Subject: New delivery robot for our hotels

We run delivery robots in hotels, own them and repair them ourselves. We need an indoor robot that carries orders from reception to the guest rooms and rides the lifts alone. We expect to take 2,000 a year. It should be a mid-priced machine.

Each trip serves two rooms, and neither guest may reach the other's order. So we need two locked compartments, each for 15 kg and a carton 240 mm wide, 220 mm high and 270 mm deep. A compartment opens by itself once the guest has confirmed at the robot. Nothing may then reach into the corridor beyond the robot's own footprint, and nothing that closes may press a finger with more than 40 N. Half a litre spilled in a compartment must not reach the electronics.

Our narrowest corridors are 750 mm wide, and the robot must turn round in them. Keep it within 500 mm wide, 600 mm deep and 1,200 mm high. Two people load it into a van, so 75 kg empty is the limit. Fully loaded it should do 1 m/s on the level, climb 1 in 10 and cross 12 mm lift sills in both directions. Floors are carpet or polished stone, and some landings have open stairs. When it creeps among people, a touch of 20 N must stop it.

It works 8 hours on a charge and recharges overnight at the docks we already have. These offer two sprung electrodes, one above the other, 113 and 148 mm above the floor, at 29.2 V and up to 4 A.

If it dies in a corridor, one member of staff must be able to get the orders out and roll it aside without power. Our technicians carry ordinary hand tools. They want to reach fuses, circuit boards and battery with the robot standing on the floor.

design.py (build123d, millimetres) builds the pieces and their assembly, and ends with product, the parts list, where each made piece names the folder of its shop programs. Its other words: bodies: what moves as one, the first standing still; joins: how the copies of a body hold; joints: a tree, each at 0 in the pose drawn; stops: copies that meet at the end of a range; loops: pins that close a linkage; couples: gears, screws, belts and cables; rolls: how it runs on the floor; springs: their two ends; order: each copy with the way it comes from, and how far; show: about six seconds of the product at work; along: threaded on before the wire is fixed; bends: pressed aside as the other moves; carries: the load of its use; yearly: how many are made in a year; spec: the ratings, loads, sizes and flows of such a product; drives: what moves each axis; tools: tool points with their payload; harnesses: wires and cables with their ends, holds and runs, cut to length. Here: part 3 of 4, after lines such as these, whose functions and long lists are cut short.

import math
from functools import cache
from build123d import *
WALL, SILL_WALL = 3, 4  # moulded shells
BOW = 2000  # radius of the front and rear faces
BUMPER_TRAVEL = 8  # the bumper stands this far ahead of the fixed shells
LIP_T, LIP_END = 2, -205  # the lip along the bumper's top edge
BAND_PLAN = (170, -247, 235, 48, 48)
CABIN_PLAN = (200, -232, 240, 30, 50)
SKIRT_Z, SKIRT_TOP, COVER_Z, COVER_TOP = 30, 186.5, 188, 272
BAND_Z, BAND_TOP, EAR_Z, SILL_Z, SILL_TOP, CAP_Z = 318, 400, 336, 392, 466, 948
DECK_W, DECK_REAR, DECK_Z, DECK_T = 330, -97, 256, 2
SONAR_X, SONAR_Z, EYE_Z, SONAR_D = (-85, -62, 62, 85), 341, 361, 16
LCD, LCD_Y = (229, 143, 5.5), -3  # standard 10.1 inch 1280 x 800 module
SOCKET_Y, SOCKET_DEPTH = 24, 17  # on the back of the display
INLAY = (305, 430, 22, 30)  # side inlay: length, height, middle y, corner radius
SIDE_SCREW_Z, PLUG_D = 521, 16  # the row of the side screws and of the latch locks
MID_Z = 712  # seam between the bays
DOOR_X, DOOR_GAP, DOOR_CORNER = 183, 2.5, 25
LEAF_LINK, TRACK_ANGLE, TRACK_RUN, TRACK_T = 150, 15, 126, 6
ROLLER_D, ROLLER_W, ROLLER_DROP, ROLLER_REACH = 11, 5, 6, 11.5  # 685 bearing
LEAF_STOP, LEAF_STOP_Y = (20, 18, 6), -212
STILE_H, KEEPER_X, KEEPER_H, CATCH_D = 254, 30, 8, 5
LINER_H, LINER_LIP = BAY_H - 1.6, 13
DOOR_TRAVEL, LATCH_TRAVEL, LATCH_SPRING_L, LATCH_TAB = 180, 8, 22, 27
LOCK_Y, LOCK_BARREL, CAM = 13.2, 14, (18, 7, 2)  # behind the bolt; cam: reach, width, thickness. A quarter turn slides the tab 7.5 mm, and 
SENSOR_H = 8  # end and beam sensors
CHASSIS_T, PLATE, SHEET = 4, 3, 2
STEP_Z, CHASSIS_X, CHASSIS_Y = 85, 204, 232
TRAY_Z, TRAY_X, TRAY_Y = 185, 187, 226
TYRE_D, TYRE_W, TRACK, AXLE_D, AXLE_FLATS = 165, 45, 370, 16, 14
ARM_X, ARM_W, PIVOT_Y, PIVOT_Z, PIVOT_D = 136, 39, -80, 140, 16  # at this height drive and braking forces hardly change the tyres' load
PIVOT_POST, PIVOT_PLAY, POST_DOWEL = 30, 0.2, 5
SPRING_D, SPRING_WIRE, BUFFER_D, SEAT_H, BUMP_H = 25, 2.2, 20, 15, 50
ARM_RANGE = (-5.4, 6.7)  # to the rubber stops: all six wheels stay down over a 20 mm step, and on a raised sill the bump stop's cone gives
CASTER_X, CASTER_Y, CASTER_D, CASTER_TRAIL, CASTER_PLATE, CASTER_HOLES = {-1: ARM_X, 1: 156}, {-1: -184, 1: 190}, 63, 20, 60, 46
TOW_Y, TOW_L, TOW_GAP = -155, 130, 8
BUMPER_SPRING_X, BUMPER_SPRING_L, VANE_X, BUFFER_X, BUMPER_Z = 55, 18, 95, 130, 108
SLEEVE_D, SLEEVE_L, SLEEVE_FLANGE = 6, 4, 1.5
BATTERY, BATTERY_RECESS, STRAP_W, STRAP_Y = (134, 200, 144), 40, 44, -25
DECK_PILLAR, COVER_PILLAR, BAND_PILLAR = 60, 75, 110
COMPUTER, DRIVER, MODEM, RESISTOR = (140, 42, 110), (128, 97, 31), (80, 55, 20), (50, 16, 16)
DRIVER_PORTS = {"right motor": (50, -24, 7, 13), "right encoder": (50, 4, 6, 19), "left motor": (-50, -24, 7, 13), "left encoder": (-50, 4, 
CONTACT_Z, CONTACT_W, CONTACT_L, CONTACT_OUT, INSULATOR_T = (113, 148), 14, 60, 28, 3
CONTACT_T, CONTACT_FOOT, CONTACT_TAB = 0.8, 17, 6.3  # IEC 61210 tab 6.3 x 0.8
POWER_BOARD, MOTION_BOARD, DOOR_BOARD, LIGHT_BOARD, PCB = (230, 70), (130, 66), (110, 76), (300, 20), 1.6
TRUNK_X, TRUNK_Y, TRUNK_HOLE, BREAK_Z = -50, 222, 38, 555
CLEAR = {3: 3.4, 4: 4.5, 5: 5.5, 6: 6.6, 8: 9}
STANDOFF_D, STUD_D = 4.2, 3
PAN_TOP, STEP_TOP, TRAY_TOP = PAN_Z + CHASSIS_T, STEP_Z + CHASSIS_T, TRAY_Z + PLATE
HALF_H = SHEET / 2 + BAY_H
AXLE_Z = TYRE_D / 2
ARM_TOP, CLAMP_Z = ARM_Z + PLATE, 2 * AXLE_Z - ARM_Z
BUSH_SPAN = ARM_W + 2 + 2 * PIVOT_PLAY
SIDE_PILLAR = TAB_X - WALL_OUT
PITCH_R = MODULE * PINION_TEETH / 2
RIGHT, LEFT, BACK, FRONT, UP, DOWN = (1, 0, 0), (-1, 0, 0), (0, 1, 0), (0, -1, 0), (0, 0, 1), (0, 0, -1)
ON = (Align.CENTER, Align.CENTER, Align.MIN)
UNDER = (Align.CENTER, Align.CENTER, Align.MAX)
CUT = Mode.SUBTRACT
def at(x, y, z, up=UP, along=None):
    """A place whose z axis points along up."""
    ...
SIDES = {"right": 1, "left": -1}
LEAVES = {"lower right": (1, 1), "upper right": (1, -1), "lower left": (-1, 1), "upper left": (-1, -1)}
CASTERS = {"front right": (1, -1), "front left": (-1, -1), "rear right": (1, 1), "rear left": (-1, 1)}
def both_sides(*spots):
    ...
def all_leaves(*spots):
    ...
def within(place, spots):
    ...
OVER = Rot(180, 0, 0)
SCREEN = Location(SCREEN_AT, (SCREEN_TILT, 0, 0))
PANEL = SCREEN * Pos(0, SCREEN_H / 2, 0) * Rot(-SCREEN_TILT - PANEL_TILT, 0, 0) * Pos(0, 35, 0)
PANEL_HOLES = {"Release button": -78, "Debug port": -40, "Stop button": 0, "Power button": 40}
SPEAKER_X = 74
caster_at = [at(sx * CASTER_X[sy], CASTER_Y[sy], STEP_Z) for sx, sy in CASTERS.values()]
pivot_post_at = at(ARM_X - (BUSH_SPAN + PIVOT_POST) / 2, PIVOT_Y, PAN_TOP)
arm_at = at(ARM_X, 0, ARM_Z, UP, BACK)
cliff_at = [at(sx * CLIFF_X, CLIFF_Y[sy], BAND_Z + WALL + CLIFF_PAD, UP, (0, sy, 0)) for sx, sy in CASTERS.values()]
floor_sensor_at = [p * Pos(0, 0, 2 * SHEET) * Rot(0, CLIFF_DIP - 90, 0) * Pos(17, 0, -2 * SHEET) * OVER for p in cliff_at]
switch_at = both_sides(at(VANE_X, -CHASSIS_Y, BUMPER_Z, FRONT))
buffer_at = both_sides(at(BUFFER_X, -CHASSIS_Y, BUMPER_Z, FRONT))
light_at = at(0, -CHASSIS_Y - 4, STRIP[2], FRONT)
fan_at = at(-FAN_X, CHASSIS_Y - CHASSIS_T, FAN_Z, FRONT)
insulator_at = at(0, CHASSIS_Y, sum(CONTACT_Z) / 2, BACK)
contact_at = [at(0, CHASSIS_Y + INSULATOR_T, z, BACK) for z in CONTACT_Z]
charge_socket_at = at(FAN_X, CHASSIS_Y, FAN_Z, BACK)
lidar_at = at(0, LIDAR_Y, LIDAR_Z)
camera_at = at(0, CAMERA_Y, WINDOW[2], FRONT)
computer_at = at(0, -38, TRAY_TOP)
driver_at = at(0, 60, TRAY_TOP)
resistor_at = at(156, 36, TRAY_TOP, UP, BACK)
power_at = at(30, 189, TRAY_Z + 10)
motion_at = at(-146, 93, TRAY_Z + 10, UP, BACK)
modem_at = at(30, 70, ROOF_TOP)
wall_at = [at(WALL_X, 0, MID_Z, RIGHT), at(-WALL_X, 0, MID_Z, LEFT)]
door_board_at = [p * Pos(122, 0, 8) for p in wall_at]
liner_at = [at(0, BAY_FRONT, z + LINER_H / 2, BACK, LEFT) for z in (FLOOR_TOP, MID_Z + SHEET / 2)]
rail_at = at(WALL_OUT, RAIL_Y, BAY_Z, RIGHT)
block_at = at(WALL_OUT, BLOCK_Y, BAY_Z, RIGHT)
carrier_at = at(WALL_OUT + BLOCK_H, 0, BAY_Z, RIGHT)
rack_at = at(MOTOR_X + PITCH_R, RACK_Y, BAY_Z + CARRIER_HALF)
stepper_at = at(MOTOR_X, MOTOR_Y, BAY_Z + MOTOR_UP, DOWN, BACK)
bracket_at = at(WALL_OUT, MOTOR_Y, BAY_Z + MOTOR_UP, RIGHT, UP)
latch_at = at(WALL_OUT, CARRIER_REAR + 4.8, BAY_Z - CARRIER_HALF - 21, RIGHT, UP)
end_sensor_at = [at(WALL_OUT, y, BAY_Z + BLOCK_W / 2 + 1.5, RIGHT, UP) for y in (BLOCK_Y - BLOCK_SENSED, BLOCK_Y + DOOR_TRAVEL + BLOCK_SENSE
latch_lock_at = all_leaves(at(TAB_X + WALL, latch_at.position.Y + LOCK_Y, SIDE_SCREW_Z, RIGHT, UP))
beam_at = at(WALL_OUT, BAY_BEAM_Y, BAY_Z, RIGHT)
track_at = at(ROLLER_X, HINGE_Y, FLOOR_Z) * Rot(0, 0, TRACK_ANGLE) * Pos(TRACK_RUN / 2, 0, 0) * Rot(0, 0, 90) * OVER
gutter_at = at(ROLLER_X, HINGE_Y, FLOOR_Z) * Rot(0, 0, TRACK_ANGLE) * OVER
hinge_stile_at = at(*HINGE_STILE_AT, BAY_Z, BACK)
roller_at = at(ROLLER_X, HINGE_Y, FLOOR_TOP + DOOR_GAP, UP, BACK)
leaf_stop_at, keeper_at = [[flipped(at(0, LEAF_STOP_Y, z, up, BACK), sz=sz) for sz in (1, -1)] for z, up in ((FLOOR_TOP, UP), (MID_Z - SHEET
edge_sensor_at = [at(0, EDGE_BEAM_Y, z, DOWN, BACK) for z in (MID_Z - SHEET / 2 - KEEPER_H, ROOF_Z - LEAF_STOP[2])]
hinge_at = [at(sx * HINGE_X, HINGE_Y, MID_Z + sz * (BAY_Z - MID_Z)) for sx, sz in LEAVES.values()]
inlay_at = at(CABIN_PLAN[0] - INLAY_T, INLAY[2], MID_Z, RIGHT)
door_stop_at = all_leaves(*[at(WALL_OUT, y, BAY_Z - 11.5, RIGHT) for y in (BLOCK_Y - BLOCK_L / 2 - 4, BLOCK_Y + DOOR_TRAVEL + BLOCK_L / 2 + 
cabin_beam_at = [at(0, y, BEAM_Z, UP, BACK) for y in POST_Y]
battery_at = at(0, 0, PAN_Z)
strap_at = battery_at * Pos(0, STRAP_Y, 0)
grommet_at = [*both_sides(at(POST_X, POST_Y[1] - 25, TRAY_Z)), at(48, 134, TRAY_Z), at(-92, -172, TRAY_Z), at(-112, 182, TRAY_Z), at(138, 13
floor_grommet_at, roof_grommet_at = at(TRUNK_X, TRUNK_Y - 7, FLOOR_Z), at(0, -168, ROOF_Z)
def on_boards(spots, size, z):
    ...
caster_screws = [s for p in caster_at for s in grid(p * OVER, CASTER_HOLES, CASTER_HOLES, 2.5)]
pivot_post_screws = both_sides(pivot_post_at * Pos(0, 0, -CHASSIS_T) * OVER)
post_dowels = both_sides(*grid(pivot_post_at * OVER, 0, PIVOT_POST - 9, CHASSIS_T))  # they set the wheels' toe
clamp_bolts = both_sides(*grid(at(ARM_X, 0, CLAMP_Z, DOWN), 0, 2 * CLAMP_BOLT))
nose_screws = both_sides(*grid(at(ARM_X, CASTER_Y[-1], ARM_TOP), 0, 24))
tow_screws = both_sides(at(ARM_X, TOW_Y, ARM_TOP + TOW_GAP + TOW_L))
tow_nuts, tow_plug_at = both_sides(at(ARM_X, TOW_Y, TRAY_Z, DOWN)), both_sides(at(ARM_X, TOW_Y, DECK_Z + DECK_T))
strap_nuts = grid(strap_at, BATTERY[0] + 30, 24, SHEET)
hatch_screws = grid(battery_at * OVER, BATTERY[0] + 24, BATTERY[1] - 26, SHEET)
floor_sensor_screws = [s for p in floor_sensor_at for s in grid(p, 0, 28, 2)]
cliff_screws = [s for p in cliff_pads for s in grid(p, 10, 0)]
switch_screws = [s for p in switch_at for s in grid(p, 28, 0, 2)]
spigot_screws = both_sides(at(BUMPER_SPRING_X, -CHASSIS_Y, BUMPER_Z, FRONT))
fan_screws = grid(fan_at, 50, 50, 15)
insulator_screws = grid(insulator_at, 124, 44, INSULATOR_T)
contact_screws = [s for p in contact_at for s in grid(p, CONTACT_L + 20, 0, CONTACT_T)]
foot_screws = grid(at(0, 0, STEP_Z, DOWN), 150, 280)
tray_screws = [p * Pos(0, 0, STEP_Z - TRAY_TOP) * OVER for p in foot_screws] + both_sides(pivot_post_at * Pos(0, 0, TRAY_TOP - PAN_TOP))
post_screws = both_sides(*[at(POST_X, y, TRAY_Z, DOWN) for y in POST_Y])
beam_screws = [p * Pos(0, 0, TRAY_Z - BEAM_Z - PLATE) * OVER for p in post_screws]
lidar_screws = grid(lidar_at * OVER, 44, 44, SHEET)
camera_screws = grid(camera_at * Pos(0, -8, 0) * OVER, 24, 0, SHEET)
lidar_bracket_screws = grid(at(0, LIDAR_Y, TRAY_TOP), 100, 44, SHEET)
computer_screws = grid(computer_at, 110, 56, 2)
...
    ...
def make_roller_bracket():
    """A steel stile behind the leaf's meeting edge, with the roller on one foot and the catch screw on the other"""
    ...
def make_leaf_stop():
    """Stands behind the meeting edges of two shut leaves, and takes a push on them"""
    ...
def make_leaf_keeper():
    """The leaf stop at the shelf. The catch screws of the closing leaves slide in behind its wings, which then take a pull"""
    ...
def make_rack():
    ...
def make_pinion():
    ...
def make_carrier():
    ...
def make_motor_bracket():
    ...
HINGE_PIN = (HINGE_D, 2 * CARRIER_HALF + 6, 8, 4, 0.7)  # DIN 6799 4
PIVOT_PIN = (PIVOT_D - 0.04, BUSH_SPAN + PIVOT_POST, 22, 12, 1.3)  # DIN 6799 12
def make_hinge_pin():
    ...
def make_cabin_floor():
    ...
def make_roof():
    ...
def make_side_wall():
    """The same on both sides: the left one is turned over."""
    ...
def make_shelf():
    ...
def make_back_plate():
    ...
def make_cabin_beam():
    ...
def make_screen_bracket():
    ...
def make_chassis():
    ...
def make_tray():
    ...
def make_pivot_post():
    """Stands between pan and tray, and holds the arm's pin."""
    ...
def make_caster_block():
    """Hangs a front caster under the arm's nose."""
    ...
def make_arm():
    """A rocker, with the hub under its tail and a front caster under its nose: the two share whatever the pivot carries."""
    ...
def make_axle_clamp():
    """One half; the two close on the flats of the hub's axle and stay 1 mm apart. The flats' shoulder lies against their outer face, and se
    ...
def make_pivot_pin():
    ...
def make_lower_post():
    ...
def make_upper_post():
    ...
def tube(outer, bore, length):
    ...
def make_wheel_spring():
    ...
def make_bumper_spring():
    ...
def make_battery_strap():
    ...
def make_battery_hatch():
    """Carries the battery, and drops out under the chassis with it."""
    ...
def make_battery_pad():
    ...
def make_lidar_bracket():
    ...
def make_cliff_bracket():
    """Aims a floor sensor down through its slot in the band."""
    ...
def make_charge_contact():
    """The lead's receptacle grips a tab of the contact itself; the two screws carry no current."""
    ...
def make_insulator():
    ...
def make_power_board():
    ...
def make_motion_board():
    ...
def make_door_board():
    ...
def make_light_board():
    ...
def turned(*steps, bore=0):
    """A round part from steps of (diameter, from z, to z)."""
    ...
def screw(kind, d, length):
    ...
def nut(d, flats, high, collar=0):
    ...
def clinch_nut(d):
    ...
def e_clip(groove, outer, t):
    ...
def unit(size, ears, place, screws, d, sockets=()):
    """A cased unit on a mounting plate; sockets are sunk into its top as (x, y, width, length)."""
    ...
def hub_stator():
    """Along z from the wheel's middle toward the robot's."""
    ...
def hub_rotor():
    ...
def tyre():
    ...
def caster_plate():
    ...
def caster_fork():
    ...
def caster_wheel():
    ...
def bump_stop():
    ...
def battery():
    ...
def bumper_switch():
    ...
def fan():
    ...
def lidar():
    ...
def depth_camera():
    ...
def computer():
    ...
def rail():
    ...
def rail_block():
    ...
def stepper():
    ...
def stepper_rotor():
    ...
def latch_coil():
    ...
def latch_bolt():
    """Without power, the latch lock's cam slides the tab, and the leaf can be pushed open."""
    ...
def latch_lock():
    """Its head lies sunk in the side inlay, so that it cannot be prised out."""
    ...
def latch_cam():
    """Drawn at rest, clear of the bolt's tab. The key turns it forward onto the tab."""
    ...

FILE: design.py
def side_label():
    """Warns against leaning on the robot"""
    with BuildPart() as p:
        Box(120, 30, 0.2, align=ON)
    return p.part


def flat_sensor():
    with BuildPart() as p:
        keep(0, 22, -4, 4, 0, SENSOR_H, Mode.ADD)
        holes([Pos(14, 0, SENSOR_H)], CLEAR[3])
    return p.part


def beam_sensor():
    with BuildPart() as p:
        keep(-5, 22, -5, 5, 0, SENSOR_H, Mode.ADD)
        holes([Pos(14, 0, SENSOR_H)], CLEAR[3])
    return p.part


def edge_sensor():
    """Measures down to the loading edge and trips on anything over 8 mm above it, so it needs neither reflector nor aiming."""
    with BuildPart() as p:
        keep(-3, 20, -8, 8, 0, 8, Mode.ADD)
        holes([Pos(0, 0, 8)], 4, 0.5)
        holes(within(edge_sensor_at[1], leaf_stop_screws[2:]), 3, 20)
    return p.part


def blanking_plug(grip):
    with BuildPart() as p:
        add(turned((PLUG_D + 3, 0, 1.5), (PLUG_D, -grip - 1.5, 0), (PLUG_D + 0.8, -grip - 1, -grip - 0.05)))
        Cylinder(PLUG_D / 2 - 1, grip + 2, align=UNDER, mode=CUT)
    return p.part


def grommet(hole, bore):
    return turned((hole + 1, -1.5, 0), (hole, 0, PLATE), (hole + 3, PLATE, PLATE + 1.5), bore=bore)


def pillar(length):
    """A hexagon spacer with an M4 stud below and an M4 thread above."""
    with BuildPart() as p:
        with BuildSketch():
            RegularPolygon(3.5, 6, major_radius=False)
        extrude(amount=length)
        Cylinder(2, 6, align=UNDER)
        holes([Pos(0, 0, length)], 4, 10)
    return p.part


def display():
    with BuildPart() as p:
        extrude(glass_outline(0), 1.5)
        with Locations((0, LCD_Y, 0)):
            Box(*LCD, align=UNDER)
        Box(190, 112, 9, align=UNDER)
        with Locations((0, SOCKET_Y, 0)):
            Box(80, 20, SOCKET_DEPTH, align=UNDER)
    return p.part


def panel_part(head, high):
    """A panel switch or socket on an M16 x 1 barrel."""
    with BuildPart() as p:
        add(turned((head, 0, high), (16, -12, 0), (13, -24, -12)))
        fillet(p.edges().sort_by(Axis.Z)[-1], high / 3)
    return p.part


def key_switch():
    with BuildPart() as p:
        add(panel_part(19, 4.5))
        keep(-1, 1, -4, 4, -6, 5, CUT)
    return p.part


def charge_socket():
    """For a 5.5 x 2.5 barrel plug."""
    with BuildPart() as p:
        add(panel_part(20, 3))
        add(turned((5.7, -7, 3), bore=2.5), mode=CUT)
    return p.part


# ---------------------------------------------------------------- where each copy stands
HOME = [Location()]
hub_at = both_sides(at(TRACK / 2, 0, AXLE_Z, LEFT))
pivot_at = both_sides(at(ARM_X + BUSH_SPAN / 2, PIVOT_Y, PIVOT_Z, RIGHT))
tray_boards = [([power_at], POWER_BOARD), ([motion_at], MOTION_BOARD)]


def moved(spots, offset):
    return [p * offset for p in spots]


def behind(screws, grip):
    """The far face of what the screws clamp."""
    return moved(screws, Pos(0, 0, -grip) * OVER)


def band_face(x, z, end=-1):
    inset = 3 * (410 - z) / (410 - BAND_Z) + x * x / (2 * BOW)
    return at(x, BAND_PLAN[1 if end < 0 else 2] - end * inset, z, (0, end, 0))


# Machine screws without a lock nut carry a thread-locking patch, which their names leave out
SCREWS = {
    "Caster screw": ("ISO7380", 6, 12, caster_screws[8:]),
    "Front caster screw": ("ISO7380", 6, 16, caster_screws[:8]),
    "Nose screw": ("ISO4762", 8, 20, nose_screws),
    "Pivot post screw": ("ISO7380", 8, 20, pivot_post_screws),
    "Tow screw": ("ISO4762", 6, TOW_L, tow_screws),
    "Clamp bolt": ("ISO4762", 6, 65, clamp_bolts),
    "Hatch screw": ("ISO7380", 4, 8, hatch_screws),
    "Floor sensor screw": ("ISO4762", 3, 6, floor_sensor_screws),
    "Cliff bracket screw": ("ISO7380", 3, 8, cliff_screws),
    "Switch screw": ("ISO4762", 3, 6, switch_screws),
    "Spigot screw": ("ISO4762", 4, 12, spigot_screws),
    "Fan screw": ("ISO4762", 3, 18, fan_screws),
    "Insulator screw": ("ISO7380", 3, 6, insulator_screws),
    "Contact screw": ("ISO7380", 4, 12, contact_screws),
    "Foot screw": ("ISO4762", 8, 16, foot_screws),
    "Tray screw": ("ISO4762", 8, 16, tray_screws),
    "Post screw": ("ISO4762", 8, 16, post_screws),
    "Beam screw": ("ISO4762", 8, 16, beam_screws),
    "Lidar screw": ("ISO4762", 3, 8, lidar_screws),
    "Camera screw": ("ISO4762", 3, 8, camera_screws),
    "Lidar bracket screw": ("ISO4762", 3, 6, lidar_bracket_screws),
    "Computer screw": ("ISO4762", 3, 6, computer_screws),
    "Driver screw": ("ISO4762", 3, 6, driver_screws),
    "Resistor screw": ("ISO4762", 3, 6, resistor_screws),
    "Light board screw": ("ISO4762", 3, 6, on_boards([light_at], LIGHT_BOARD, PCB)),
    "Tray board screw": ("ISO4762", 3, 6, [s for b in tray_boards for s in on_boards(*b, PCB)]),
    "Door board screw": ("ISO4762", 3, 6, on_boards(door_board_at, DOOR_BOARD, PCB)),
    "Bumper screw": ("ISO7380", 4, 12, moved(bumper_sleeves, Pos(0, 0, SLEEVE_L + SLEEVE_FLANGE))),
    "Skirt screw": ("ISO7380", 4, 10, skirt_screws),
    "Cover screw": ("ISO7380", 4, 10, cover_screws),
    "Deck screw": ("TAPPING", 2.9, 9.5, deck_screws),
    "Band screw": ("ISO7380", 4, 10, band_screws),
    "Cabin screw": ("ISO7380", 6, 10, cabin_screws),
    "Sill screw": ("ISO7380", 4, 10, sill_screws),
    "Floor screw": ("ISO7380", 4, 8, [s for s in wall_screws if s.position.Z < MID_Z]),
    "Roof screw": ("ISO7380", 4, 8, [s for s in wall_screws if s.position.Z > MID_Z]),
    "Shelf screw": ("ISO7380", 4, 6, shelf_screws),
    "Back screw": ("ISO7380", 4, 6, back_screws),
    "Liner screw": ("TAPPING", 3.5, 9.5, liner_screws),
    "Rail screw": ("ISO4762", 3, 8, rail_screws),
    "Block screw": ("ISO4762", 3, 5, block_screws),
    "Rack screw": ("ISO4762", 3, 8, rack_screws),
    "Stepper screw": ("ISO4762", 3, 6, stepper_screws),
    "Bracket screw": ("ISO7380", 4, 6, bracket_screws),
    "Latch screw": ("ISO4762", 3, 6, latch_screws),
    "Sensor screw": ("ISO7380", 3, 12, sensor_screws),
    "Roller screw": ("ISO4762", 5, 16, behind(all_leaves(roller_at), ROLLER_DROP + ROLLER_W)),
    "Leaf screw": ("TAPPING", 2.9, 9.5, leaf_screws),
    "Stile screw": ("TAPPING", 2.9, 9.5, stile_screws),
    "Stop screw": ("ISO7380", 3, 14, leaf_stop_screws),
    "Shelf stop screw": ("ISO7380", 3, 25, keeper_screws[2:]),
    "Catch screw": ("ISO4762", CATCH_D, 12, catch_screws),
    "Jamb screw": ("ISO7380", 4, 6, jamb_screws),
    "Side screw": ("ISO7380", 4, 8, side_screws),
    "Rear screw": ("ISO7380", 4, 8, rear_screws),
    "Cap screw": ("TAPPING", 3.5, 13, cap_screws),
    "Screen screw": ("ISO7380", 4, 8, screen_screws),
    "Screen bracket screw": ("ISO7380", 4, 8, screen_bracket_screws),
    "Panel screw": ("ISO7380", 3, 10, panel_screws),
    "Rear cover screw": ("ISO7380", 4, 10, lid_screws),
}

# Self-clinching nuts: the sheet that they are pressed into, thread, places.
CLINCH_NUTS = {
    "Caster nut": ("Chassis", 6, behind(caster_screws[8:], 2.5 + CHASSIS_T)),
    "Tow nut": ("Tray", 6, tow_nuts),
    "Skirt nut": ("Chassis", 4, behind(skirt_screws, WALL + CHASSIS_T)),
    "Hatch nut": ("Chassis", 4, behind(hatch_screws, SHEET + CHASSIS_T)),
    "Cabin nut": ("Cabin beam", 6, behind(cabin_screws[::2] + cabin_screws[1::2], 2 * PLATE)),
    "Sill nut": ("Cabin floor", 4, behind(sill_screws, SILL_WALL + PLATE)),
    "Floor stop nut": ("Cabin floor", 3, behind(leaf_stop_screws[:2], LEAF_STOP[2] + PLATE)),
    "Floor nut": ("Side wall", 4, behind(SCREWS["Floor screw"][3], PLATE + SHEET)),
    "Roof nut": ("Side wall", 4, behind(SCREWS["Roof screw"][3], PLATE + SHEET)),
    "Back nut": ("Side wall", 4, behind(back_screws, 2 * SHEET)),
    "Bracket nut": ("Side wall", 4, behind(bracket_screws, 2 * SHEET)),
    "Side nut": ("Side wall", 4, behind(side_pillars, SHEET)),
    "Rail nut": ("Side wall", 3, behind(rail_screws, 3.5 + SHEET)),
    "Latch nut": ("Side wall", 3, behind(latch_screws, 2 + SHEET)),
    "Sensor nut": ("Side wall", 3, behind(sensor_screws, SENSOR_H + SHEET)),
    "Buffer nut": ("Side wall", 3, behind(door_stop_at, SHEET)),
    "Rack nut": ("Carrier", 3, behind(rack_screws, 3 + SHEET)),
    "Shelf nut": ("Shelf", 4, behind(shelf_screws, 2 * SHEET)),
    "Rear nut": ("Back plate", 4, behind(rear_screws, WALL + SHEET)),
    "Screen nut": ("Screen bracket", 4, behind(screen_screws, 2.5 + SHEET)),
    "Screen bracket nut": ("Screen bracket", 4, behind(screen_bracket_screws, PLATE + SHEET)),
}

PLACES = {
    **{name: row[-1] for name, row in {**SCREWS, **CLINCH_NUTS}.items()},
    **dict.fromkeys(("Chassis", "Tray", "Bumper", "Rear skirt", "Light diffuser", "Camera window", "Base cover", "Rear cover", "Sensor band", "Sill", "Right panel", "Left panel", "Rear panel", "Top cap", "Cabin floor", "Roof", "Shelf", "Back plate", "Screen bracket"), HOME),
    **{name: [PANEL * Pos(x, 0, SHEET)] for name, x in PANEL_HOLES.items()},
    "Lidar deck": [Pos(0, 0, DECK_Z)],
    "Bumper lip": [Pos(0, 0, SKIRT_TOP - LIP_T)],
    "Side inlay": both_sides(inlay_at),
    "Screen housing": [SCREEN],
    "Display": [SCREEN * Pos(0, 0, 2.5)],
    "Button panel": [PANEL],
    "Button nut": [PANEL * Pos(x, 0, 0) * OVER for x in PANEL_HOLES.values()],
    "Panel nut": behind(panel_screws, SHEET + WALL),
    "Speaker": [PANEL * Pos(SPEAKER_X, 0, 0) * OVER],
    "Modem": [modem_at],
    "Leaf A": [Location((0, 0, MID_Z), (0, turn, 0)) for turn in (0, 180)],
    "Leaf B": [Location((0, 0, MID_Z), (0, turn, 0)) for turn in (0, 180)],
    "Meeting strip": all_leaves(at(DOOR_GAP + 0.2, CABIN_PLAN[1] + 3, MID_Z - HALF_H / 2, LEFT, UP)),
    "Bay liner": liner_at,
    "Bay lamp": lamp_at,
    "Liner lip": moved(liner_at, Pos(0, (LINER_LIP - LINER_H) / 2 + 0.2, 0) * OVER),
    "Door track": all_leaves(track_at)[1::2],
    "Floor track": both_sides(gutter_at),
    "Hinge stile": all_leaves(hinge_stile_at),
    "Carrier dowel": behind(carrier_dowels, 0),
    "Rack": all_leaves(rack_at),
    "Pinion": all_leaves(stepper_at * Pos(0, 0, 13.5)),
    "Carrier": all_leaves(carrier_at),
    "Motor bracket": all_leaves(bracket_at),
    "Hinge pin": moved(hinge_at, Pos(0, 0, HINGE_PIN[1] / 2 - 0.1)),
    "Hinge clip": moved(hinge_at, Pos(0, 0, -HINGE_PIN[1] / 2 - 0.12) * Rot(180, 0, 90)),
    "Rail": all_leaves(rail_at),
    "Rail block": all_leaves(block_at),
    "Door motor": all_leaves(stepper_at),
    "Door rotor": all_leaves(stepper_at),
    "Latch coil": all_leaves(latch_at),
    "Latch bolt": all_leaves(latch_at * at(0, 0, 14, RIGHT, UP)),
    "Latch spring": all_leaves(latch_at * at(-LATCH_SPRING_L / 2, 0, 14, RIGHT)),
    "End sensor": all_leaves(*end_sensor_at),
    "Beam sensor": all_leaves(beam_at),
    "Door stop": door_stop_at,
    "Roller": behind(all_leaves(roller_at), ROLLER_DROP),
    "Roller spacer": behind(all_leaves(roller_at), 0),
    "Roller bracket": all_leaves(roller_at),
    "Leaf stop": leaf_stop_at,
    "Leaf keeper": keeper_at,
    "Edge sensor": edge_sensor_at,
    "Track stud": moved(track_nuts, Pos(0, 0, -3 - PLATE)),
    "Track nut": track_nuts,
    "Modem stud": moved(modem_nuts, Pos(0, 0, -2 - PLATE)),
    "Modem nut": modem_nuts,

    "Side wall": wall_at,
    "Cabin beam": cabin_beam_at,
    "Pivot post": both_sides(pivot_post_at),
    "Post dowel": behind(post_dowels, 0),
    "Caster block": caster_at[:2],
    "Arm": both_sides(arm_at),
    "Axle clamp": both_sides(at(ARM_X, 0, AXLE_Z - 0.5, DOWN, BACK), at(ARM_X, 0, AXLE_Z + 0.5, UP, BACK)),
    "Clamp nut": behind(clamp_bolts, ARM_TOP - CLAMP_Z),
    "Pivot pin": pivot_at,
    "Pivot clip": moved(pivot_at, Pos(0, 0, -PIVOT_PIN[1] - 0.02) * Rot(0, 180, 0)),
    "Pivot bush": both_sides(*[at(ARM_X + s * ARM_W / 2, PIVOT_Y, PIVOT_Z, (s, 0, 0)) for s in (1, -1)]),
    "Hub stator": hub_at,
    "Hub rotor": hub_at,
    "Tyre": hub_at,
    "Wheel spring": both_sides(at(ARM_X, 0, ARM_TOP)),
    "Seat buffer": both_sides(at(ARM_X, 0, ARM_TOP)),
    "Bump stop": both_sides(at(ARM_X, 0, TRAY_Z, DOWN)),
    "Droop pad": both_sides(at(ARM_X, 0, CLAMP_Z, DOWN)),
    "Caster plate": caster_at,
    "Caster fork": caster_at,
    "Caster wheel": moved(caster_at, at(0, CASTER_TRAIL, CASTER_D / 2 - STEP_Z, RIGHT)),
    "Lower post": behind(foot_screws, CHASSIS_T),
    "Upper post": behind(post_screws, PLATE),
    "Bumper spring": spigot_screws,
    "Bumper sleeve": bumper_sleeves,
    "Bumper switch": switch_at,
    "Bumper buffer": buffer_at,
    "Floor sensor": floor_sensor_at,
    "Cliff bracket": cliff_at,
    "Battery": [battery_at],
    "Battery hatch": [battery_at],
    "Strap stud": moved(strap_nuts, Pos(0, 0, -2 * SHEET)),
    "Strap nut": strap_nuts,
    "Spigot nut": behind(spigot_screws, CHASSIS_T),
    "Bump stop nut": both_sides(at(ARM_X, 0, TRAY_TOP)),
    "Deck pillar": deck_pillars,
    "Cover pillar": front_pillars + rear_pillars,
    "Band pillar": band_pillars,
    "Side pillar": side_pillars,
    "Latch lock": latch_lock_at,
    "Latch cam": latch_lock_at,
    "Cam nut": behind(latch_lock_at, WALL),
    "Side label": both_sides(at(CABIN_PLAN[0], INLAY[2], MID_Z + 150, RIGHT)),
    "Tow plug": tow_plug_at,
    "Band stud": band_studs,
    "Battery strap": [strap_at],
    "Battery pad": [strap_at * Pos(0, 0, BATTERY[2] - 1)],
    "Lidar bracket": [lidar_at],
    "Lidar": [lidar_at],
    "Depth camera": [camera_at],
    "Band camera": [band_face(0, EYE_Z, end) for end in (-1, 1)],
    "Sonar": [band_face(x, SONAR_Z) for x in SONAR_X],
    "Charge contact": contact_at,
    "Contact nut": behind(contact_screws, CONTACT_T + INSULATOR_T),
    "Charge socket": [charge_socket_at],
    "Socket nut": behind([charge_socket_at], CHASSIS_T),
    "Insulator": [insulator_at],
    "Fan": [fan_at],
    "Computer": [computer_at],
    "Wheel driver": [driver_at],
    "Brake resistor": [resistor_at],
    "Power board": [power_at],
    "Motion board": [motion_at],
    "Door board": door_board_at,
    "Light board": [light_at],
    "Light standoff": on_boards([light_at], LIGHT_BOARD, -8),
    "Tray standoff": [s for b in tray_boards for s in on_boards(*b, -10)],
    "Door standoff": on_boards(door_board_at, DOOR_BOARD, -8),
    "Grommet": grommet_at,
    "Floor grommet": [floor_grommet_at],
    "Roof grommet": [roof_grommet_at],
}


def placed(name, piece=None):
    piece = piece or (screw(*SCREWS[name][:3]) if name in SCREWS else clinch_nut(CLINCH_NUTS[name][1]))
    return [p * piece for p in PLACES[name]]


if __name__ == "__main__":
    assembly = Compound(children=[
        *placed("Bumper", make_bumper()),  # Bumper
        *placed("Bumper lip", make_bumper_lip()),  # Bumper lip
        *placed("Rear skirt", make_rear_skirt()),  # Rear skirt
        *placed("Base cover", make_base_cover()),  # Base cover
        *placed("Rear cover", make_rear_cover()),  # Rear cover
        *placed("Sensor band", make_sensor_band()),  # Sensor band
        *placed("Sill", make_sill()),  # Sill
        *placed("Right panel", make_right_panel()),  # Right panel
        *placed("Left panel", make_left_panel()),  # Left panel
        *placed("Rear panel", make_rear_panel()),  # Rear panel
        *placed("Top cap", make_top_cap()),  # Top cap
        *placed("Screen housing", make_screen_housing()),  # Screen housing
        *placed("Leaf A", make_leaf_a()),  # Leaf A
        *placed("Leaf B", make_leaf_b()),  # Leaf B
        *placed("Bay liner", make_bay_liner()),  # Bay liner
        *placed("Lidar deck", make_lidar_deck()),  # Lidar deck
        *placed("Light diffuser", make_light_diffuser()),  # Light diffuser
        *placed("Camera window", make_camera_window()),  # Camera window
        *placed("Side inlay", make_side_inlay()),  # Side inlay
        *placed("Meeting strip", make_meeting_strip()),  # Meeting strip
        *placed("Battery pad", make_battery_pad()),  # Battery pad
        *placed("Door track", make_door_track()),  # Door track
        *placed("Floor track", make_floor_track()),  # Floor track
        *placed("Liner lip", make_liner_lip()),  # Liner lip
        *placed("Rack", make_rack()),  # Rack
        *placed("Insulator", make_insulator()),  # Insulator
        *placed("Pinion", make_pinion()),  # Pinion
        *placed("Chassis", make_chassis()),  # Chassis
        *placed("Tray", make_tray()),  # Tray
        *placed("Cabin beam", make_cabin_beam()),  # Cabin beam
        *placed("Pivot post", make_pivot_post()),  # Pivot post
        *placed("Caster block", make_caster_block()),  # Caster block
        *placed("Arm", make_arm()),  # Arm
        *placed("Roller bracket", make_roller_bracket()),  # Roller bracket
        *placed("Hinge stile", make_hinge_stile()),  # Hinge stile
        *placed("Cabin floor", make_cabin_floor()),  # Cabin floor
        *placed("Shelf", make_shelf()),  # Shelf
        *placed("Side wall", make_side_wall()),  # Side wall
        *placed("Carrier", make_carrier()),  # Carrier
        *placed("Motor bracket", make_motor_bracket()),  # Motor bracket
        *placed("Screen bracket", make_screen_bracket()),  # Screen bracket
        *placed("Lidar bracket", make_lidar_bracket()),  # Lidar bracket
        *placed("Cliff bracket", make_cliff_bracket()),  # Cliff bracket
        *placed("Battery strap", make_battery_strap()),  # Battery strap
        *placed("Battery hatch", make_battery_hatch()),  # Battery hatch
        *placed("Back plate", make_back_plate()),  # Back plate
        *placed("Roof", make_roof()),  # Roof
        *placed("Button panel", make_button_panel()),  # Button panel
        *placed("Axle clamp", make_axle_clamp()),  # Axle clamp
        *placed("Leaf stop", make_leaf_stop()),  # Leaf stop
        *placed("Leaf keeper", make_leaf_keeper()),  # Leaf keeper
        *placed("Lower post", make_lower_post()),  # Lower post
        *placed("Upper post", make_upper_post()),  # Upper post
        *placed("Pivot pin", make_pivot_pin()),  # Pivot pin
        *placed("Hinge pin", make_hinge_pin()),  # Hinge pin
        *placed("Bumper spring", make_bumper_spring()),  # Bumper spring
        *placed("Wheel spring", make_wheel_spring()),  # Wheel spring
        *placed("Charge contact", make_charge_contact()),  # Charge contact
        *placed("Power board", make_power_board()),  # Power board
        *placed("Motion board", make_motion_board()),  # Motion board
        *placed("Door board", make_door_board()),  # Door board
        *placed("Light board", make_light_board()),  # Light board
        *placed("Hub stator", hub_stator()),  # Hub stator
        *placed("Hub rotor", hub_rotor()),  # Hub rotor
        *placed("Tyre", tyre()),  # Tyre
        *placed("Caster plate", caster_plate()),  # Caster plate
        *placed("Caster fork", caster_fork()),  # Caster fork
        *placed("Caster wheel", caster_wheel()),  # Caster wheel
        *placed("Pivot bush", turned((PIVOT_D + 2, -5, 0), (PIVOT_D + 8, 0, 1), bore=PIVOT_D + 0.02)),  # Pivot bush
        *placed("Pivot clip", e_clip(12, 23, 1.3)),  # Pivot clip
        *placed("Clamp nut", nut(6, 10, 5.2, 1.8)),  # Clamp nut
        *placed("Seat buffer", turned((6, -12, 0), (BUFFER_D, 0, SEAT_H))),  # Seat buffer
        *placed("Bump stop", bump_stop()),  # Bump stop
        *placed("Droop pad", turned((6, -12, 0), (BUFFER_D, 0, SEAT_H))),  # Droop pad
        *placed("Bumper sleeve", turned((SLEEVE_D, 0, SLEEVE_L), (16, SLEEVE_L, SLEEVE_L + SLEEVE_FLANGE), bore=4.3)),  # Bumper sleeve
        *placed("Bumper switch", bumper_switch()),  # Bumper switch
        *placed("Bumper buffer", turned((4, -10, 0), (15, 0, 15))),  # Bumper buffer
        *placed("Floor sensor", unit((16, 20, 12), (12, 36, 2), floor_sensor_at[0], floor_sensor_screws[:2], 3)),  # Floor sensor
        *placed("Battery", battery()),  # Battery
        *placed("Lidar", lidar()),  # Lidar
        *placed("Depth camera", depth_camera()),  # Depth camera
        *placed("Band camera", turned((SONAR_D, -4, 0), (24, -28, -3.5))),  # Band camera
        *placed("Sonar", turned((SONAR_D, -4, 0), (20, -18, -3.5))),  # Sonar
        *placed("Contact nut", nut(4, 7, 3.2, 1.8)),  # Contact nut
        *placed("Charge socket", charge_socket()),  # Charge socket
        *placed("Socket nut", nut(16, 19, 3)),  # Socket nut
        *placed("Fan", fan()),  # Fan
        *placed("Computer", computer()),  # Computer
        *placed("Wheel driver", unit(DRIVER, (150, DRIVER[1] - 4, 3), driver_at, driver_screws, 3, DRIVER_PORTS.values())),  # Wheel driver
        *placed("Brake resistor", unit(RESISTOR, (RESISTOR[0] - 2, 30, 2), resistor_at, resistor_screws, 3)),  # Brake resistor
        *placed("Modem", unit(MODEM, (102, 20, 2), modem_at, modem_nuts, 3)),  # Modem
        *placed("Display", display()),  # Display
        *placed("Debug port", panel_part(19, 2)),  # Debug port
        *placed("Release button", key_switch()),  # Release button
        *placed("Stop button", panel_part(30, 12)),  # Stop button
        *placed("Power button", panel_part(18, 3)),  # Power button
        *placed("Button nut", nut(16, 19, 3)),  # Button nut
        *placed("Panel nut", nut(3, 5.5, 2.4, 1.6)),  # Panel nut
        *placed("Speaker", turned((26, 0, 4), (16, 4, 9))),  # Speaker
        *placed("Bay lamp", turned((34, -4, 0), (26, 0, 8), (26.8, 2.55, 3.5))),  # Bay lamp
        *placed("Rail", rail()),  # Rail
        *placed("Rail block", rail_block()),  # Rail block
        *placed("Door motor", stepper()),  # Door motor
        *placed("Door rotor", stepper_rotor()),  # Door rotor
        *placed("Latch coil", latch_coil()),  # Latch coil
        *placed("Latch bolt", latch_bolt()),  # Latch bolt
        *placed("Latch spring", tube(5, 4.2, LATCH_SPRING_L)),  # Latch spring
        *placed("End sensor", flat_sensor()),  # End sensor
        *placed("Beam sensor", beam_sensor()),  # Beam sensor
        *placed("Edge sensor", edge_sensor()),  # Edge sensor
        *placed("Latch lock", latch_lock()),  # Latch lock
        *placed("Latch cam", latch_cam()),  # Latch cam
        *placed("Cam nut", nut(16, 19, 3)),  # Cam nut
        *placed("Side label", side_label()),  # Side label
        *placed("Tow plug", blanking_plug(DECK_T)),  # Tow plug
        *placed("Post dowel", turned((POST_DOWEL, 0, 10))),  # Post dowel
        *placed("Carrier dowel", turned((3, 0, 6))),  # Carrier dowel
        *placed("Door stop", turned((3, -4, 0), (8, 0, 11))),  # Door stop
        *placed("Hinge clip", e_clip(4, 9, 0.7)),  # Hinge clip
        *placed("Roller", tube(ROLLER_D, 5, ROLLER_W)),  # Roller
        *placed("Roller spacer", tube(7, 5.2, ROLLER_DROP)),  # Roller spacer
        *placed("Spigot nut", nut(4, 7, 3.2, 1.8)),  # Spigot nut
        *placed("Bump stop nut", nut(6, 10, 5.2, 1.8)),  # Bump stop nut
        *placed("Strap nut", nut(3, 5.5, 2.4, 1.6)),  # Strap nut
        *placed("Track nut", nut(3, 5.5, 2.4, 1.6)),  # Track nut
        *placed("Modem nut", nut(3, 5.5, 2.4, 1.6)),  # Modem nut
        *placed("Strap stud", turned((STUD_D, 0, 10))),  # Strap stud
        *placed("Modem stud", turned((STUD_D, 0, 10))),  # Modem stud
        *placed("Track stud", turned((STUD_D, 0, 12))),  # Track stud
        *placed("Band stud", turned((4, 0, 12))),  # Band stud
        *placed("Deck pillar", pillar(DECK_PILLAR)),  # Deck pillar
        *placed("Cover pillar", pillar(COVER_PILLAR)),  # Cover pillar
        *placed("Side pillar", pillar(SIDE_PILLAR)),  # Side pillar
        *placed("Band pillar", nut(4, 7, BAND_PILLAR)),  # Band pillar
        *placed("Light standoff", tube(STANDOFF_D, 3, 8)),  # Light standoff
        *placed("Tray standoff", tube(STANDOFF_D, 3, 10)),  # Tray standoff
        *placed("Door standoff", tube(STANDOFF_D, 3, 8)),  # Door standoff
        *placed("Grommet", grommet(25, 20)),  # Grommet
        *placed("Floor grommet", grommet(TRUNK_HOLE, 33)),  # Floor grommet
        *placed("Roof grommet", grommet(12, 9)),  # Roof grommet
        *placed("Caster screw"),  # Caster screw
        *placed("Front caster screw"),  # Front caster screw
        *placed("Nose screw"),  # Nose screw
        *placed("Pivot post screw"),  # Pivot post screw
        *placed("Tow screw"),  # Tow screw
        *placed("Clamp bolt"),  # Clamp bolt
        *placed("Hatch screw"),  # Hatch screw
        *placed("Floor sensor screw"),  # Floor sensor screw
        *placed("Cliff bracket screw"),  # Cliff bracket screw
        *placed("Switch screw"),  # Switch screw
        *placed("Spigot screw"),  # Spigot screw
        *placed("Fan screw"),  # Fan screw
        *placed("Insulator screw"),  # Insulator screw
        *placed("Contact screw"),  # Contact screw
        *placed("Foot screw"),  # Foot screw
        *placed("Tray screw"),  # Tray screw
        *placed("Post screw"),  # Post screw
        *placed("Beam screw"),  # Beam screw
        *placed("Lidar screw"),  # Lidar screw
        *placed("Camera screw"),  # Camera screw
        *placed("Lidar bracket screw"),  # Lidar bracket screw
        *placed("Computer screw"),  # Computer screw
        *placed("Driver screw"),  # Driver screw
        *placed("Resistor screw"),  # Resistor screw
        *placed("Light board screw"),  # Light board screw
        *placed("Tray board screw"),  # Tray board screw
        *placed("Door board screw"),  # Door board screw
        *placed("Bumper screw"),  # Bumper screw
        *placed("Skirt screw"),  # Skirt screw
        *placed("Cover screw"),  # Cover screw
        *placed("Deck screw"),  # Deck screw
        *placed("Band screw"),  # Band screw
        *placed("Cabin screw"),  # Cabin screw
        *placed("Sill screw"),  # Sill screw
        *placed("Floor screw"),  # Floor screw
        *placed("Roof screw"),  # Roof screw
        *placed("Shelf screw"),  # Shelf screw
        *placed("Back screw"),  # Back screw
        *placed("Liner screw"),  # Liner screw
        *placed("Rail screw"),  # Rail screw
        *placed("Block screw"),  # Block screw
        *placed("Rack screw"),  # Rack screw
        *placed("Stepper screw"),  # Stepper screw
        *placed("Bracket screw"),  # Bracket screw
        *placed("Latch screw"),  # Latch screw
        *placed("Sensor screw"),  # Sensor screw
        *placed("Roller screw"),  # Roller screw
        *placed("Leaf screw"),  # Leaf screw
        *placed("Stile screw"),  # Stile screw
        *placed("Stop screw"),  # Stop screw
        *placed("Shelf stop screw"),  # Shelf stop screw
        *placed("Catch screw"),  # Catch screw
        *placed("Jamb screw"),  # Jamb screw
        *placed("Side screw"),  # Side screw
        *placed("Rear screw"),  # Rear screw
        *placed("Cap screw"),  # Cap screw
        *placed("Screen screw"),  # Screen screw
        *placed("Screen bracket screw"),  # Screen bracket screw
        *placed("Panel screw"),  # Panel screw
        *placed("Rear cover screw"),  # Rear cover screw
        *placed("Caster nut"),  # Caster nut
        *placed("Tow nut"),  # Tow nut
        *placed("Skirt nut"),  # Skirt nut
        *placed("Hatch nut"),  # Hatch nut
        *placed("Cabin nut"),  # Cabin nut
        *placed("Sill nut"),  # Sill nut
        *placed("Floor stop nut"),  # Floor stop nut
        *placed("Floor nut"),  # Floor nut
        *placed("Roof nut"),  # Roof nut
        *placed("Back nut"),  # Back nut
        *placed("Bracket nut"),  # Bracket nut
        *placed("Side nut"),  # Side nut
        *placed("Rail nut"),  # Rail nut
        *placed("Latch nut"),  # Latch nut
        *placed("Sensor nut"),  # Sensor nut
        *placed("Buffer nut"),  # Buffer nut
        *placed("Rack nut"),  # Rack nut
        *placed("Shelf nut"),  # Shelf nut
        *placed("Rear nut"),  # Rear nut
        *placed("Screen nut"),  # Screen nut
        *placed("Screen bracket nut"),  # Screen bracket nut
    ])


# ---------------------------------------------------------------- product
def each(*names):
    return [f"{name}-{k + 1}" for name in names for k in range(len(PLACES[name]))]


def share(k, count, *names):
    """The copies that belong to the k-th of count like assemblies."""
    return [f"{name}-{i + 1}" for name in names for n in [len(PLACES[name]) // count] for i in range(k * n, (k + 1) * n)]


def xyz(place, x=0, y=0, z=0):
    return [round(v, 2) for v in (place * Pos(x, y, z)).position]


def thread(d, z0, z1, male=True, pitch=None, place=Pos()):
    return {"male": male, "d": d, "pitch": pitch or {3: 0.5, 4: 0.7, 5: 0.8, 6: 1}[d], "from": xyz(place, z=z0), "to": xyz(place, z=z1)}


def tapped(place, screws, depth, grip=SHEET):
    return [thread(3, -grip, -grip - depth, False, place=s) for s in within(place, screws)]


def bought(name, finish, grams, material=None, threads=None):
    row = {"bought": name, "finish": finish, "grams": grams, "material": material, "threads": threads}
    return {key: value for key, value in row.items() if value}


WHITE, DARK, BLACK, ZINC = "white plastic", "dark grey paint", "black plastic", "zinc steel"
MADE = [
    ("PC-ABS", WHITE, "Bumper, Rear skirt, Base cover, Rear cover, Sensor band, Sill, Right panel, Left panel, Rear panel, Top cap, Screen housing"),
    ("PC-ABS", "#7fb0cf plastic", "Leaf A, Leaf B"),
    ("ABS", WHITE, "Bay liner, Liner lip, Lidar deck, Bumper lip"),
    ("PC", "#b4bcff plastic", "Light diffuser"),
    ("PC", BLACK, "Camera window"),
    ("ABS", "#1c1c22 plastic", "Side inlay"),
    ("rubber EPDM", "white rubber", "Meeting strip"),
    ("foam", "black rubber", "Battery pad"),
    ("acetal (POM)", WHITE, "Door track, Floor track, Rack"),
    ("PA6-GF30", BLACK, "Insulator"),
    ("sintered steel", "steel", "Pinion"),
    ("mild steel S235", DARK, "Chassis, Tray, Cabin beam"),
    ("mild steel S235", ZINC, "Arm, Roller bracket, Hinge stile"),
    ("mild steel S235", "white paint", "Cabin floor"),
    ("steel DC01", "white paint", "Shelf"),
    ("steel DC01", ZINC, "Side wall, Carrier, Motor bracket, Screen bracket, Lidar bracket, Cliff bracket, Battery strap, Battery hatch"),
    ("aluminium 5052-H32", "aluminium", "Back plate, Leaf keeper"),
    ("aluminium 5052-H32", "white paint", "Roof, Button panel"),
    ("aluminium 6061-T6", "aluminium", "Axle clamp, Pivot post, Caster block, Leaf stop"),
    ("free-cutting steel 11SMnPb30", ZINC, "Lower post, Upper post, Pivot pin"),
    ("cold-heading steel C10C", ZINC, "Hinge pin"),
    ("stainless steel 304", "stainless steel", "Bumper spring"),
    ("spring steel", "blackened steel", "Wheel spring"),
    ("brass C260", "nickel", "Charge contact"),
    ("FR4", "green", "Power board, Motion board, Door board, Light board"),
]
HUB = "hub servo motor 6.5 inch, 24 V 250 W, 6.5 N m, with tyre, sealed bearings, Hall sensors, 1024-line encoder and spring-applied brake 15 N m, 24 V 7 W"
CASTER = "swivel castor 63 mm, polyurethane, ball race, 50 kg"
STEPPER = "stepper motor NEMA 17, 34 mm, 0.28 N m, 0.8 A"
GUIDE = "linear ball guide MGN12H, 245 mm"
SOLENOID = "solenoid bolt 24 V 5 W, 8 mm stroke, spring extended, with bolt switch and hand release tab"
CAM_LOCK = f"cam lock M16 x 1, barrel {LOCK_BARREL} mm, cam {CAM[0]} mm, quarter turn, keyed alike, key comes out only at rest"
LOCK_NUTS = {6: "Clamp, Bump stop", 4: "Contact, Spigot", 3: "Panel, Strap, Track, Modem"}
BARREL = [thread(16, 0, -12, pitch=1)]

pieces = {
    **{name: {"folder": name.lower().replace(" ", "_"), "material": material, "finish": finish} for material, finish, names in MADE for name in names.split(", ")},
    **{name: {"bought": f"{kind} {'' if kind == 'TAPPING' else 'M'}{d}x{length}"} for name, (kind, d, length, _) in SCREWS.items()},
    **{name: {"bought": f"CLINCH M{d}"} for name, (_, d, _) in CLINCH_NUTS.items()},
    **{f"{name} nut": {"bought": f"ISO10511 M{d}"} for d, names in LOCK_NUTS.items() for name in names.split(", ")},
    "Strap stud": {"bought": "STUD M3x10"},
    "Modem stud": {"bought": "STUD M3x10"},
    "Track stud": {"bought": "STUD M3x12"},
    "Pivot clip": {"bought": "DIN6799 12"},
    "Hinge clip": {"bought": "DIN6799 4"},
    "Roller": bought("stainless ball bearing S685-2RS, 5 x 11 x 5, rubber sealed", "stainless steel", 2, "stainless steel 420"),
    "Jamb screw": {"bought": "ISO7380 M4x6", "finish": "blackened steel"},
    "Side screw": {"bought": "ISO7380 M4x8", "finish": "blackened steel"},
    "Tow screw": bought(f"hexagon socket head screw M6 x {TOW_L}, fully threaded, with nylon locking patch", ZINC, 26, "steel", [thread(6, 0, -TOW_L)]),
    "Band stud": {"bought": "STUD M4x12"},
    "Post dowel": {"bought": f"ISO2338 {POST_DOWEL}x10"},
    "Carrier dowel": {"bought": "ISO2338 3x6"},
    **{
        f"{name} pillar": bought(f"hexagon spacer M4 x {length}, male and female", ZINC, 0.32 * length, "steel", [thread(4, 0, -6), thread(4, length, length - 10, False)])
        for name, length in (("Deck", DECK_PILLAR), ("Cover", COVER_PILLAR), ("Side", SIDE_PILLAR))
    },
    "Band pillar": bought(f"hexagon spacer M4 x {BAND_PILLAR}, female", ZINC, 28, "steel", [thread(4, 0, 12, False), thread(4, BAND_PILLAR, BAND_PILLAR - 12, False)]),
    "Light standoff": {"bought": "STANDOFF M3x8"},
    "Tray standoff": {"bought": "STANDOFF M3x10"},
    "Door standoff": {"bought": "STANDOFF M3x8"},
    "Hub stator": bought(HUB, "steel", 1900, "steel"),
    "Hub rotor": bought(HUB, "black paint", 1450, "aluminium"),
    "Tyre": bought(HUB, "black rubber", 450, "rubber"),
    "Caster plate": bought(CASTER, ZINC, 120, "steel"),
    "Caster fork": bought(CASTER, ZINC, 120, "steel"),
    "Caster wheel": bought(CASTER, "grey plastic", 90),
    "Pivot bush": bought("flanged polymer plain bush 16 x 18 x 6", "dark grey plastic", 1, "PA6"),
    **{name: bought("rubber buffer 20 x 15 with M6 stud", "black rubber", 13, "rubber", [thread(6, 0, -12)]) for name in ("Seat buffer", "Droop pad")},
    "Bump stop": bought("conical rubber buffer 20 x 50 with M6 stud", "black rubber", 20, "rubber", [thread(6, 0, -12)]),
    "Bumper sleeve": bought("flanged spacer sleeve 6 x 4.3 x 4, flange 16", "stainless steel", 2.5, "stainless steel 304"),
    "Bumper switch": bought("slotted optical switch 5 V, open collector, slot 10 wide and 10 deep", BLACK, 6),
    "Bumper buffer": bought("rubber buffer 15 x 15 with M4 stud", "black rubber", 7, "rubber", [thread(4, 0, -10)]),
    "Floor sensor": bought("time-of-flight cliff sensor, 8 x 8 zones over 45 x 45 degrees, 0.02 to 4 m, 5 V 0.6 W, serial output of each zone's range and signal", BLACK, 8),
    "Battery": bought("LiFePO4 battery pack 25.6 V 24 Ah with protection board (BMS), thermistor, charge counter on CAN and XT60 socket", "#2a4a8a plastic", 5900),
    "Lidar": bought("planar lidar, 25 m, class 1, USB 5 V 2 W", BLACK, 190, None, tapped(lidar_at, lidar_screws, 8)),
    "Depth camera": bought("stereo depth camera, USB 5 V 2 W", BLACK, 55, None, tapped(camera_at, camera_screws, 8)),
    "Band camera": bought("time-of-flight depth camera, 16 mm barrel, USB 5 V 1 W", BLACK, 25),
    "Sonar": bought("ultrasonic range sensor 40 kHz, 5 V, in a 16 mm sleeve", BLACK, 10),
    "Fan": bought("fan 60 x 15, 12 V 1 W", BLACK, 40),
    "Computer": bought("fanless navigation computer 9 to 36 V 20 W, with USB, Ethernet and CAN", "aluminium", 800, "aluminium"),
    "Wheel driver": bought("two-channel hub servo driver 24 V, 15 A a channel, 30 A peak, CAN, with brake chopper set to 31 V", "black paint", 430, "aluminium"),
    "Brake resistor": bought("aluminium-housed wirewound resistor 3.3 ohm, HS50 size, with leads", "aluminium", 35, "aluminium"),
    "Charge socket": bought("insulated DC panel socket 5.5 x 2.5, M16, 30 V 5 A, with leads", BLACK, 12, None, BARREL),
    "Modem": bought("4G and Wi-Fi modem with built-in antennas, USB 5 V 3 W", BLACK, 110),
    "Display": bought("10.1 inch touch display computer with cover glass and microphones, 12 V 10 W", "#0d1220 plastic", 520),
    "Debug port": bought("USB-C panel socket M16, with lead", "stainless steel", 15, None, BARREL),
    "Release button": bought("key switch 16 mm, spring return, key comes out only when off, 24 V 2 A", "stainless steel", 22, None, BARREL),
    "Stop button": bought("latching emergency stop button 16 mm, 30 mm mushroom head, normally closed, 24 V 3 A", "#c8201c plastic", 20, None, BARREL),
    "Power button": bought("latching power switch 16 mm, 24 V 2 A", "stainless steel", 14, None, BARREL),
    **{name: bought("panel nut M16 x 1", "nickel", 3, "brass", [thread(16, 0, 3, False, 1)]) for name in ("Button nut", "Socket nut", "Cam nut")},
    "Speaker": bought("speaker 26 mm, 4 ohm 2 W, with adhesive gasket", BLACK, 9),
    "Bay lamp": bought("snap-in LED lamp 24 V 1 W, for a 26 mm hole", WHITE, 12),
    "Rail": bought(GUIDE, "steel", 160, "steel"),
    "Rail block": bought(GUIDE, "steel", 54, "steel", tapped(block_at, block_screws[:4], 4)),
    "Door motor": bought(STEPPER, "black paint", 170, "steel", tapped(stepper_at, stepper_screws[:4], 5)),
    "Door rotor": bought(STEPPER, "steel", 50, "steel"),
    "Latch coil": bought(SOLENOID, ZINC, 70, "steel"),
    "Latch bolt": bought(SOLENOID, "steel", 12, "steel"),
    "Latch spring": bought(SOLENOID, "stainless steel", 0.3, "stainless steel 304"),
    "End sensor": bought("inductive proximity sensor 24 V, NPN, 2.5 mm, with lead", BLACK, 8),
    "Beam sensor": bought("through-beam light barrier head 24 V, NPN, with lead", BLACK, 8),
    "Edge sensor": bought("time-of-flight laser switch, class 1, 10 to 400 mm, taught background, 24 V, NPN", BLACK, 8, None, tapped(edge_sensor_at[1], leaf_stop_screws[2:], 8, LEAF_STOP[2] + PLATE)),
    "Latch lock": bought(CAM_LOCK, "nickel", 25, "brass", [thread(16, 0, -LOCK_BARREL, pitch=1)]),
    "Latch cam": bought(CAM_LOCK, ZINC, 2.5, "steel"),
    "Side label": bought("printed vinyl label 120 x 30, warning against leaning on the robot", "#e8b820 plastic", 1),
    "Tow plug": bought(f"nylon snap-in blanking plug for a {PLUG_D} mm hole in a {DECK_T} mm panel", WHITE, 1, "PA6"),
    "Door stop": bought("rubber buffer 8 x 11 with M3 stud", "black rubber", 1.5, "rubber", [thread(3, 0, -4)]),
    "Roller spacer": bought("spacer sleeve 7 x 5.2 x 6", "brass", 0.9, "brass"),
    "Grommet": bought("nylon snap-in grommet for a 25 mm hole, bore 20", BLACK, 2, "PA6"),
    "Floor grommet": bought(f"nylon snap-in grommet for a {TRUNK_HOLE} mm hole, bore 33", BLACK, 3, "PA6"),
    "Roof grommet": bought("nylon snap-in grommet for a 12 mm hole, bore 9", WHITE, 0.5, "PA6"),
}

LEAF_COPIES = ["Leaf A-1", "Leaf B-2", "Leaf B-1", "Leaf A-2"]
bodies = {"chassis": ["Chassis-1"], "bumper": each("Bumper", "Bumper lip", "Light diffuser")}
joints = [{"name": "bumper", "type": "slide", "on": "chassis", "moves": "bumper", "at": xyz(bumper_sleeves[0], z=2), "axis": BACK, "range": [0, BUMPER_TRAVEL]}]
stops = [{"joint": "bumper", "at": end, "between": ["Bumper-1", "Bumper sleeve-1"]} for end in (0, BUMPER_TRAVEL)]
springs = [{"copy": c, "from": ["chassis", xyz(p)], "to": ["bumper", xyz(p, z=BUMPER_SPRING_L)]} for c, p in zip(each("Bumper spring"), spigot_screws)]
loops, couples, drives = [], [], []
joins = [
    *[[c, host, "press"] for name, (sheet, *_) in CLINCH_NUTS.items() for k, host in enumerate(each(sheet)) for c in share(k, len(PLACES[sheet]), name)],
    *[[c, "Battery hatch-1", "press"] for c in each("Strap stud")],
    *[[c, "Roof-1", "press"] for c in each("Modem stud")],
    *[[c, "Chassis-1", "press"] for c in each("Post dowel")],
    ["Light diffuser-1", "Bumper-1", "glue"],
    ["Bumper lip-1", "Bumper-1", "glue"],
    ["Camera window-1", "Base cover-1", "glue"],
    ["Side inlay-1", "Right panel-1", "glue"],
    ["Side inlay-2", "Left panel-1", "glue"],
    ["Display-1", "Screen housing-1", "glue"],
    ["Speaker-1", "Button panel-1", "glue"],
    ["Battery pad-1", "Battery strap-1", "glue"],
    *[[c, "Sensor band-1", "glue"] for c in each("Sonar", "Band camera")],
    *[[c, "Chassis-1", "press"] for c in each("Light standoff")],
    *[[c, "Tray-1", "press"] for c in each("Tray standoff")],
    *[[c, "Tray-1", "snap"] for c in each("Grommet")],
    ["Floor grommet-1", "Cabin floor-1", "snap"],
    ["Roof grommet-1", "Roof-1", "snap"],
    *[[c, "Lidar deck-1", "snap"] for c in each("Tow plug")],
    *[[c, lock, "press"] for c, lock in zip(each("Latch cam"), each("Latch lock"))],
    *[[c, inlay, "glue"] for c, inlay in zip(each("Side label"), each("Side inlay"))],
]

for k, (side, sx) in enumerate(SIDES.items()):
    n, arm, wheel = k + 1, f"{side} arm", f"{side} wheel"
    bodies[arm] = share(k, 2, "Arm", "Pivot bush", "Axle clamp", "Clamp bolt", "Clamp nut", "Seat buffer", "Droop pad", "Hub stator", "Caster block", "Nose screw", "Front caster screw") + [f"Caster plate-{n}"]
    bodies[wheel] = share(k, 2, "Hub rotor", "Tyre")
    joints += [
        {"name": arm, "type": "hinge", "on": "chassis", "moves": arm, "at": [sx * ARM_X, PIVOT_Y, PIVOT_Z], "axis": RIGHT, "range": ARM_RANGE},
        {"name": wheel, "type": "hinge", "on": arm, "moves": wheel, "at": xyz(hub_at[k]), "axis": RIGHT},
    ]
    stops += [{"joint": arm, "at": ARM_RANGE[0], "between": [f"Droop pad-{n}", "Chassis-1"]}, {"joint": arm, "at": ARM_RANGE[1], "between": [f"Seat buffer-{n}", f"Bump stop-{n}"]}]
    springs.append({"copy": f"Wheel spring-{n}", "from": [arm, [sx * ARM_X, 0, ARM_TOP]], "to": ["chassis", [sx * ARM_X, 0, TRAY_Z]]})
    drives.append({"joint": wheel, "by": [f"Hub stator-{n}", f"Hub rotor-{n}"], "rated": 6.5, "peak": 15, "speed": 834, "brake": True})
    joins += [[c, f"Arm-{n}", "press"] for c in share(k, 2, "Pivot bush")] + [[c, f"Side wall-{n}", "press"] for c in share(k, 2, "Door standoff")]
    joins += [[f"Bay lamp-{n}", f"Bay liner-{n}", "snap"], [f"Liner lip-{n}", f"Bay liner-{n}", "glue"], *[[c, f"Cabin beam-{n}", "press"] for c in share(k, 2, "Band stud")]]

for k, corner in enumerate(CASTERS):
    swivel, wheel = f"{corner} swivel", f"{corner} caster"
    row, side = corner.split()
    bodies[swivel], bodies[wheel] = share(k, 4, "Caster fork"), share(k, 4, "Caster wheel")
    joints += [
        {"name": swivel, "type": "hinge", "on": f"{side} arm" if row == "front" else "chassis", "moves": swivel, "at": xyz(caster_at[k], z=-10), "axis": UP},
        {"name": wheel, "type": "hinge", "on": swivel, "moves": wheel, "at": xyz(PLACES["Caster wheel"][k]), "axis": RIGHT},
    ]

# The carrier draws a leaf's outer edge straight back; the roller in its slanted track swings the leaf in beside the bay
for k, (leaf, (sx, sz)) in enumerate(LEAVES.items()):
    n, door, swing, pinion, latch = k + 1, f"{leaf} door", f"{leaf} leaf", f"{leaf} pinion", f"{leaf} latch"
    bodies[door] = share(k, 4, "Carrier", "Carrier dowel", "Rail block", "Block screw", "Rack", "Rack screw", "Rack nut", "Hinge pin", "Hinge clip")
    bodies[swing] = [LEAF_COPIES[k], *share(k, 4, "Meeting strip", "Roller", "Roller spacer", "Roller bracket", "Leaf screw", "Hinge stile", "Stile screw", "Roller screw", "Catch screw")]
    bodies[pinion], bodies[latch] = share(k, 4, "Door rotor", "Pinion"), share(k, 4, "Latch bolt")
    joints += [
        {"name": latch, "type": "slide", "on": "chassis", "moves": latch, "at": xyz(PLACES["Latch bolt"][k]), "axis": [0, 0, -sz], "range": [0, LATCH_TRAVEL]},
        {"name": door, "type": "slide", "on": "chassis", "moves": door, "at": xyz(PLACES["Rail block"][k], z=5), "axis": BACK, "range": [0, DOOR_TRAVEL], "after": {latch: LATCH_TRAVEL}},
        {"name": swing, "type": "hinge", "on": door, "moves": swing, "at": xyz(hinge_at[k]), "axis": [0, 0, sx]},
        {"name": pinion, "type": "hinge", "on": "chassis", "moves": pinion, "at": xyz(PLACES["Door rotor"][k]), "axis": [0, 0, sx]},
    ]
    slant = math.radians(TRACK_ANGLE)
    loops.append({"between": ["chassis", swing], "type": "slot", "at": xyz(PLACES["Roller"][k], z=2), "axis": UP, "along": [sx * math.cos(slant), math.sin(slant), 0]})
    couples.append({"follows": pinion, "drive": door, "ratio": math.degrees(1 / PITCH_R), "between": [f"Pinion-{n}", f"Rack-{n}"]})
    stops += [{"joint": door, "at": end, "between": [f"Rail block-{n}", stop]} for end, stop in zip((0, DOOR_TRAVEL), share(k, 4, "Door stop"))]
    stops += [{"joint": latch, "at": end, "between": [f"Latch bolt-{n}", f"Latch coil-{n}"]} for end in (0, LATCH_TRAVEL)]
    seat = PLACES["Latch spring"][k]
    springs.append({"copy": f"Latch spring-{n}", "from": ["chassis", xyz(seat)], "to": [latch, xyz(seat, z=LATCH_SPRING_L)]})
    drives += [
        {"joint": door, "by": [f"Door motor-{n}", f"Door rotor-{n}"], "rated": 20, "peak": 26, "speed": 80},
        {"joint": latch, "by": [f"Latch coil-{n}", f"Latch bolt-{n}"], "rated": 3, "peak": 5, "speed": 100},
    ]
    joins += [[f"Meeting strip-{n}", LEAF_COPIES[k], "glue"], *[[c, "Cabin floor-1" if sz > 0 else "Roof-1", "press"] for c in share(k, 4, "Track stud")]]
    joins += [[c, f"Carrier-{n}", "press"] for c in share(k, 4, "Carrier dowel")]
    joins.append([f"Pinion-{n}", f"Door rotor-{n}", "glue"])  # retaining compound; the flat carries the torque
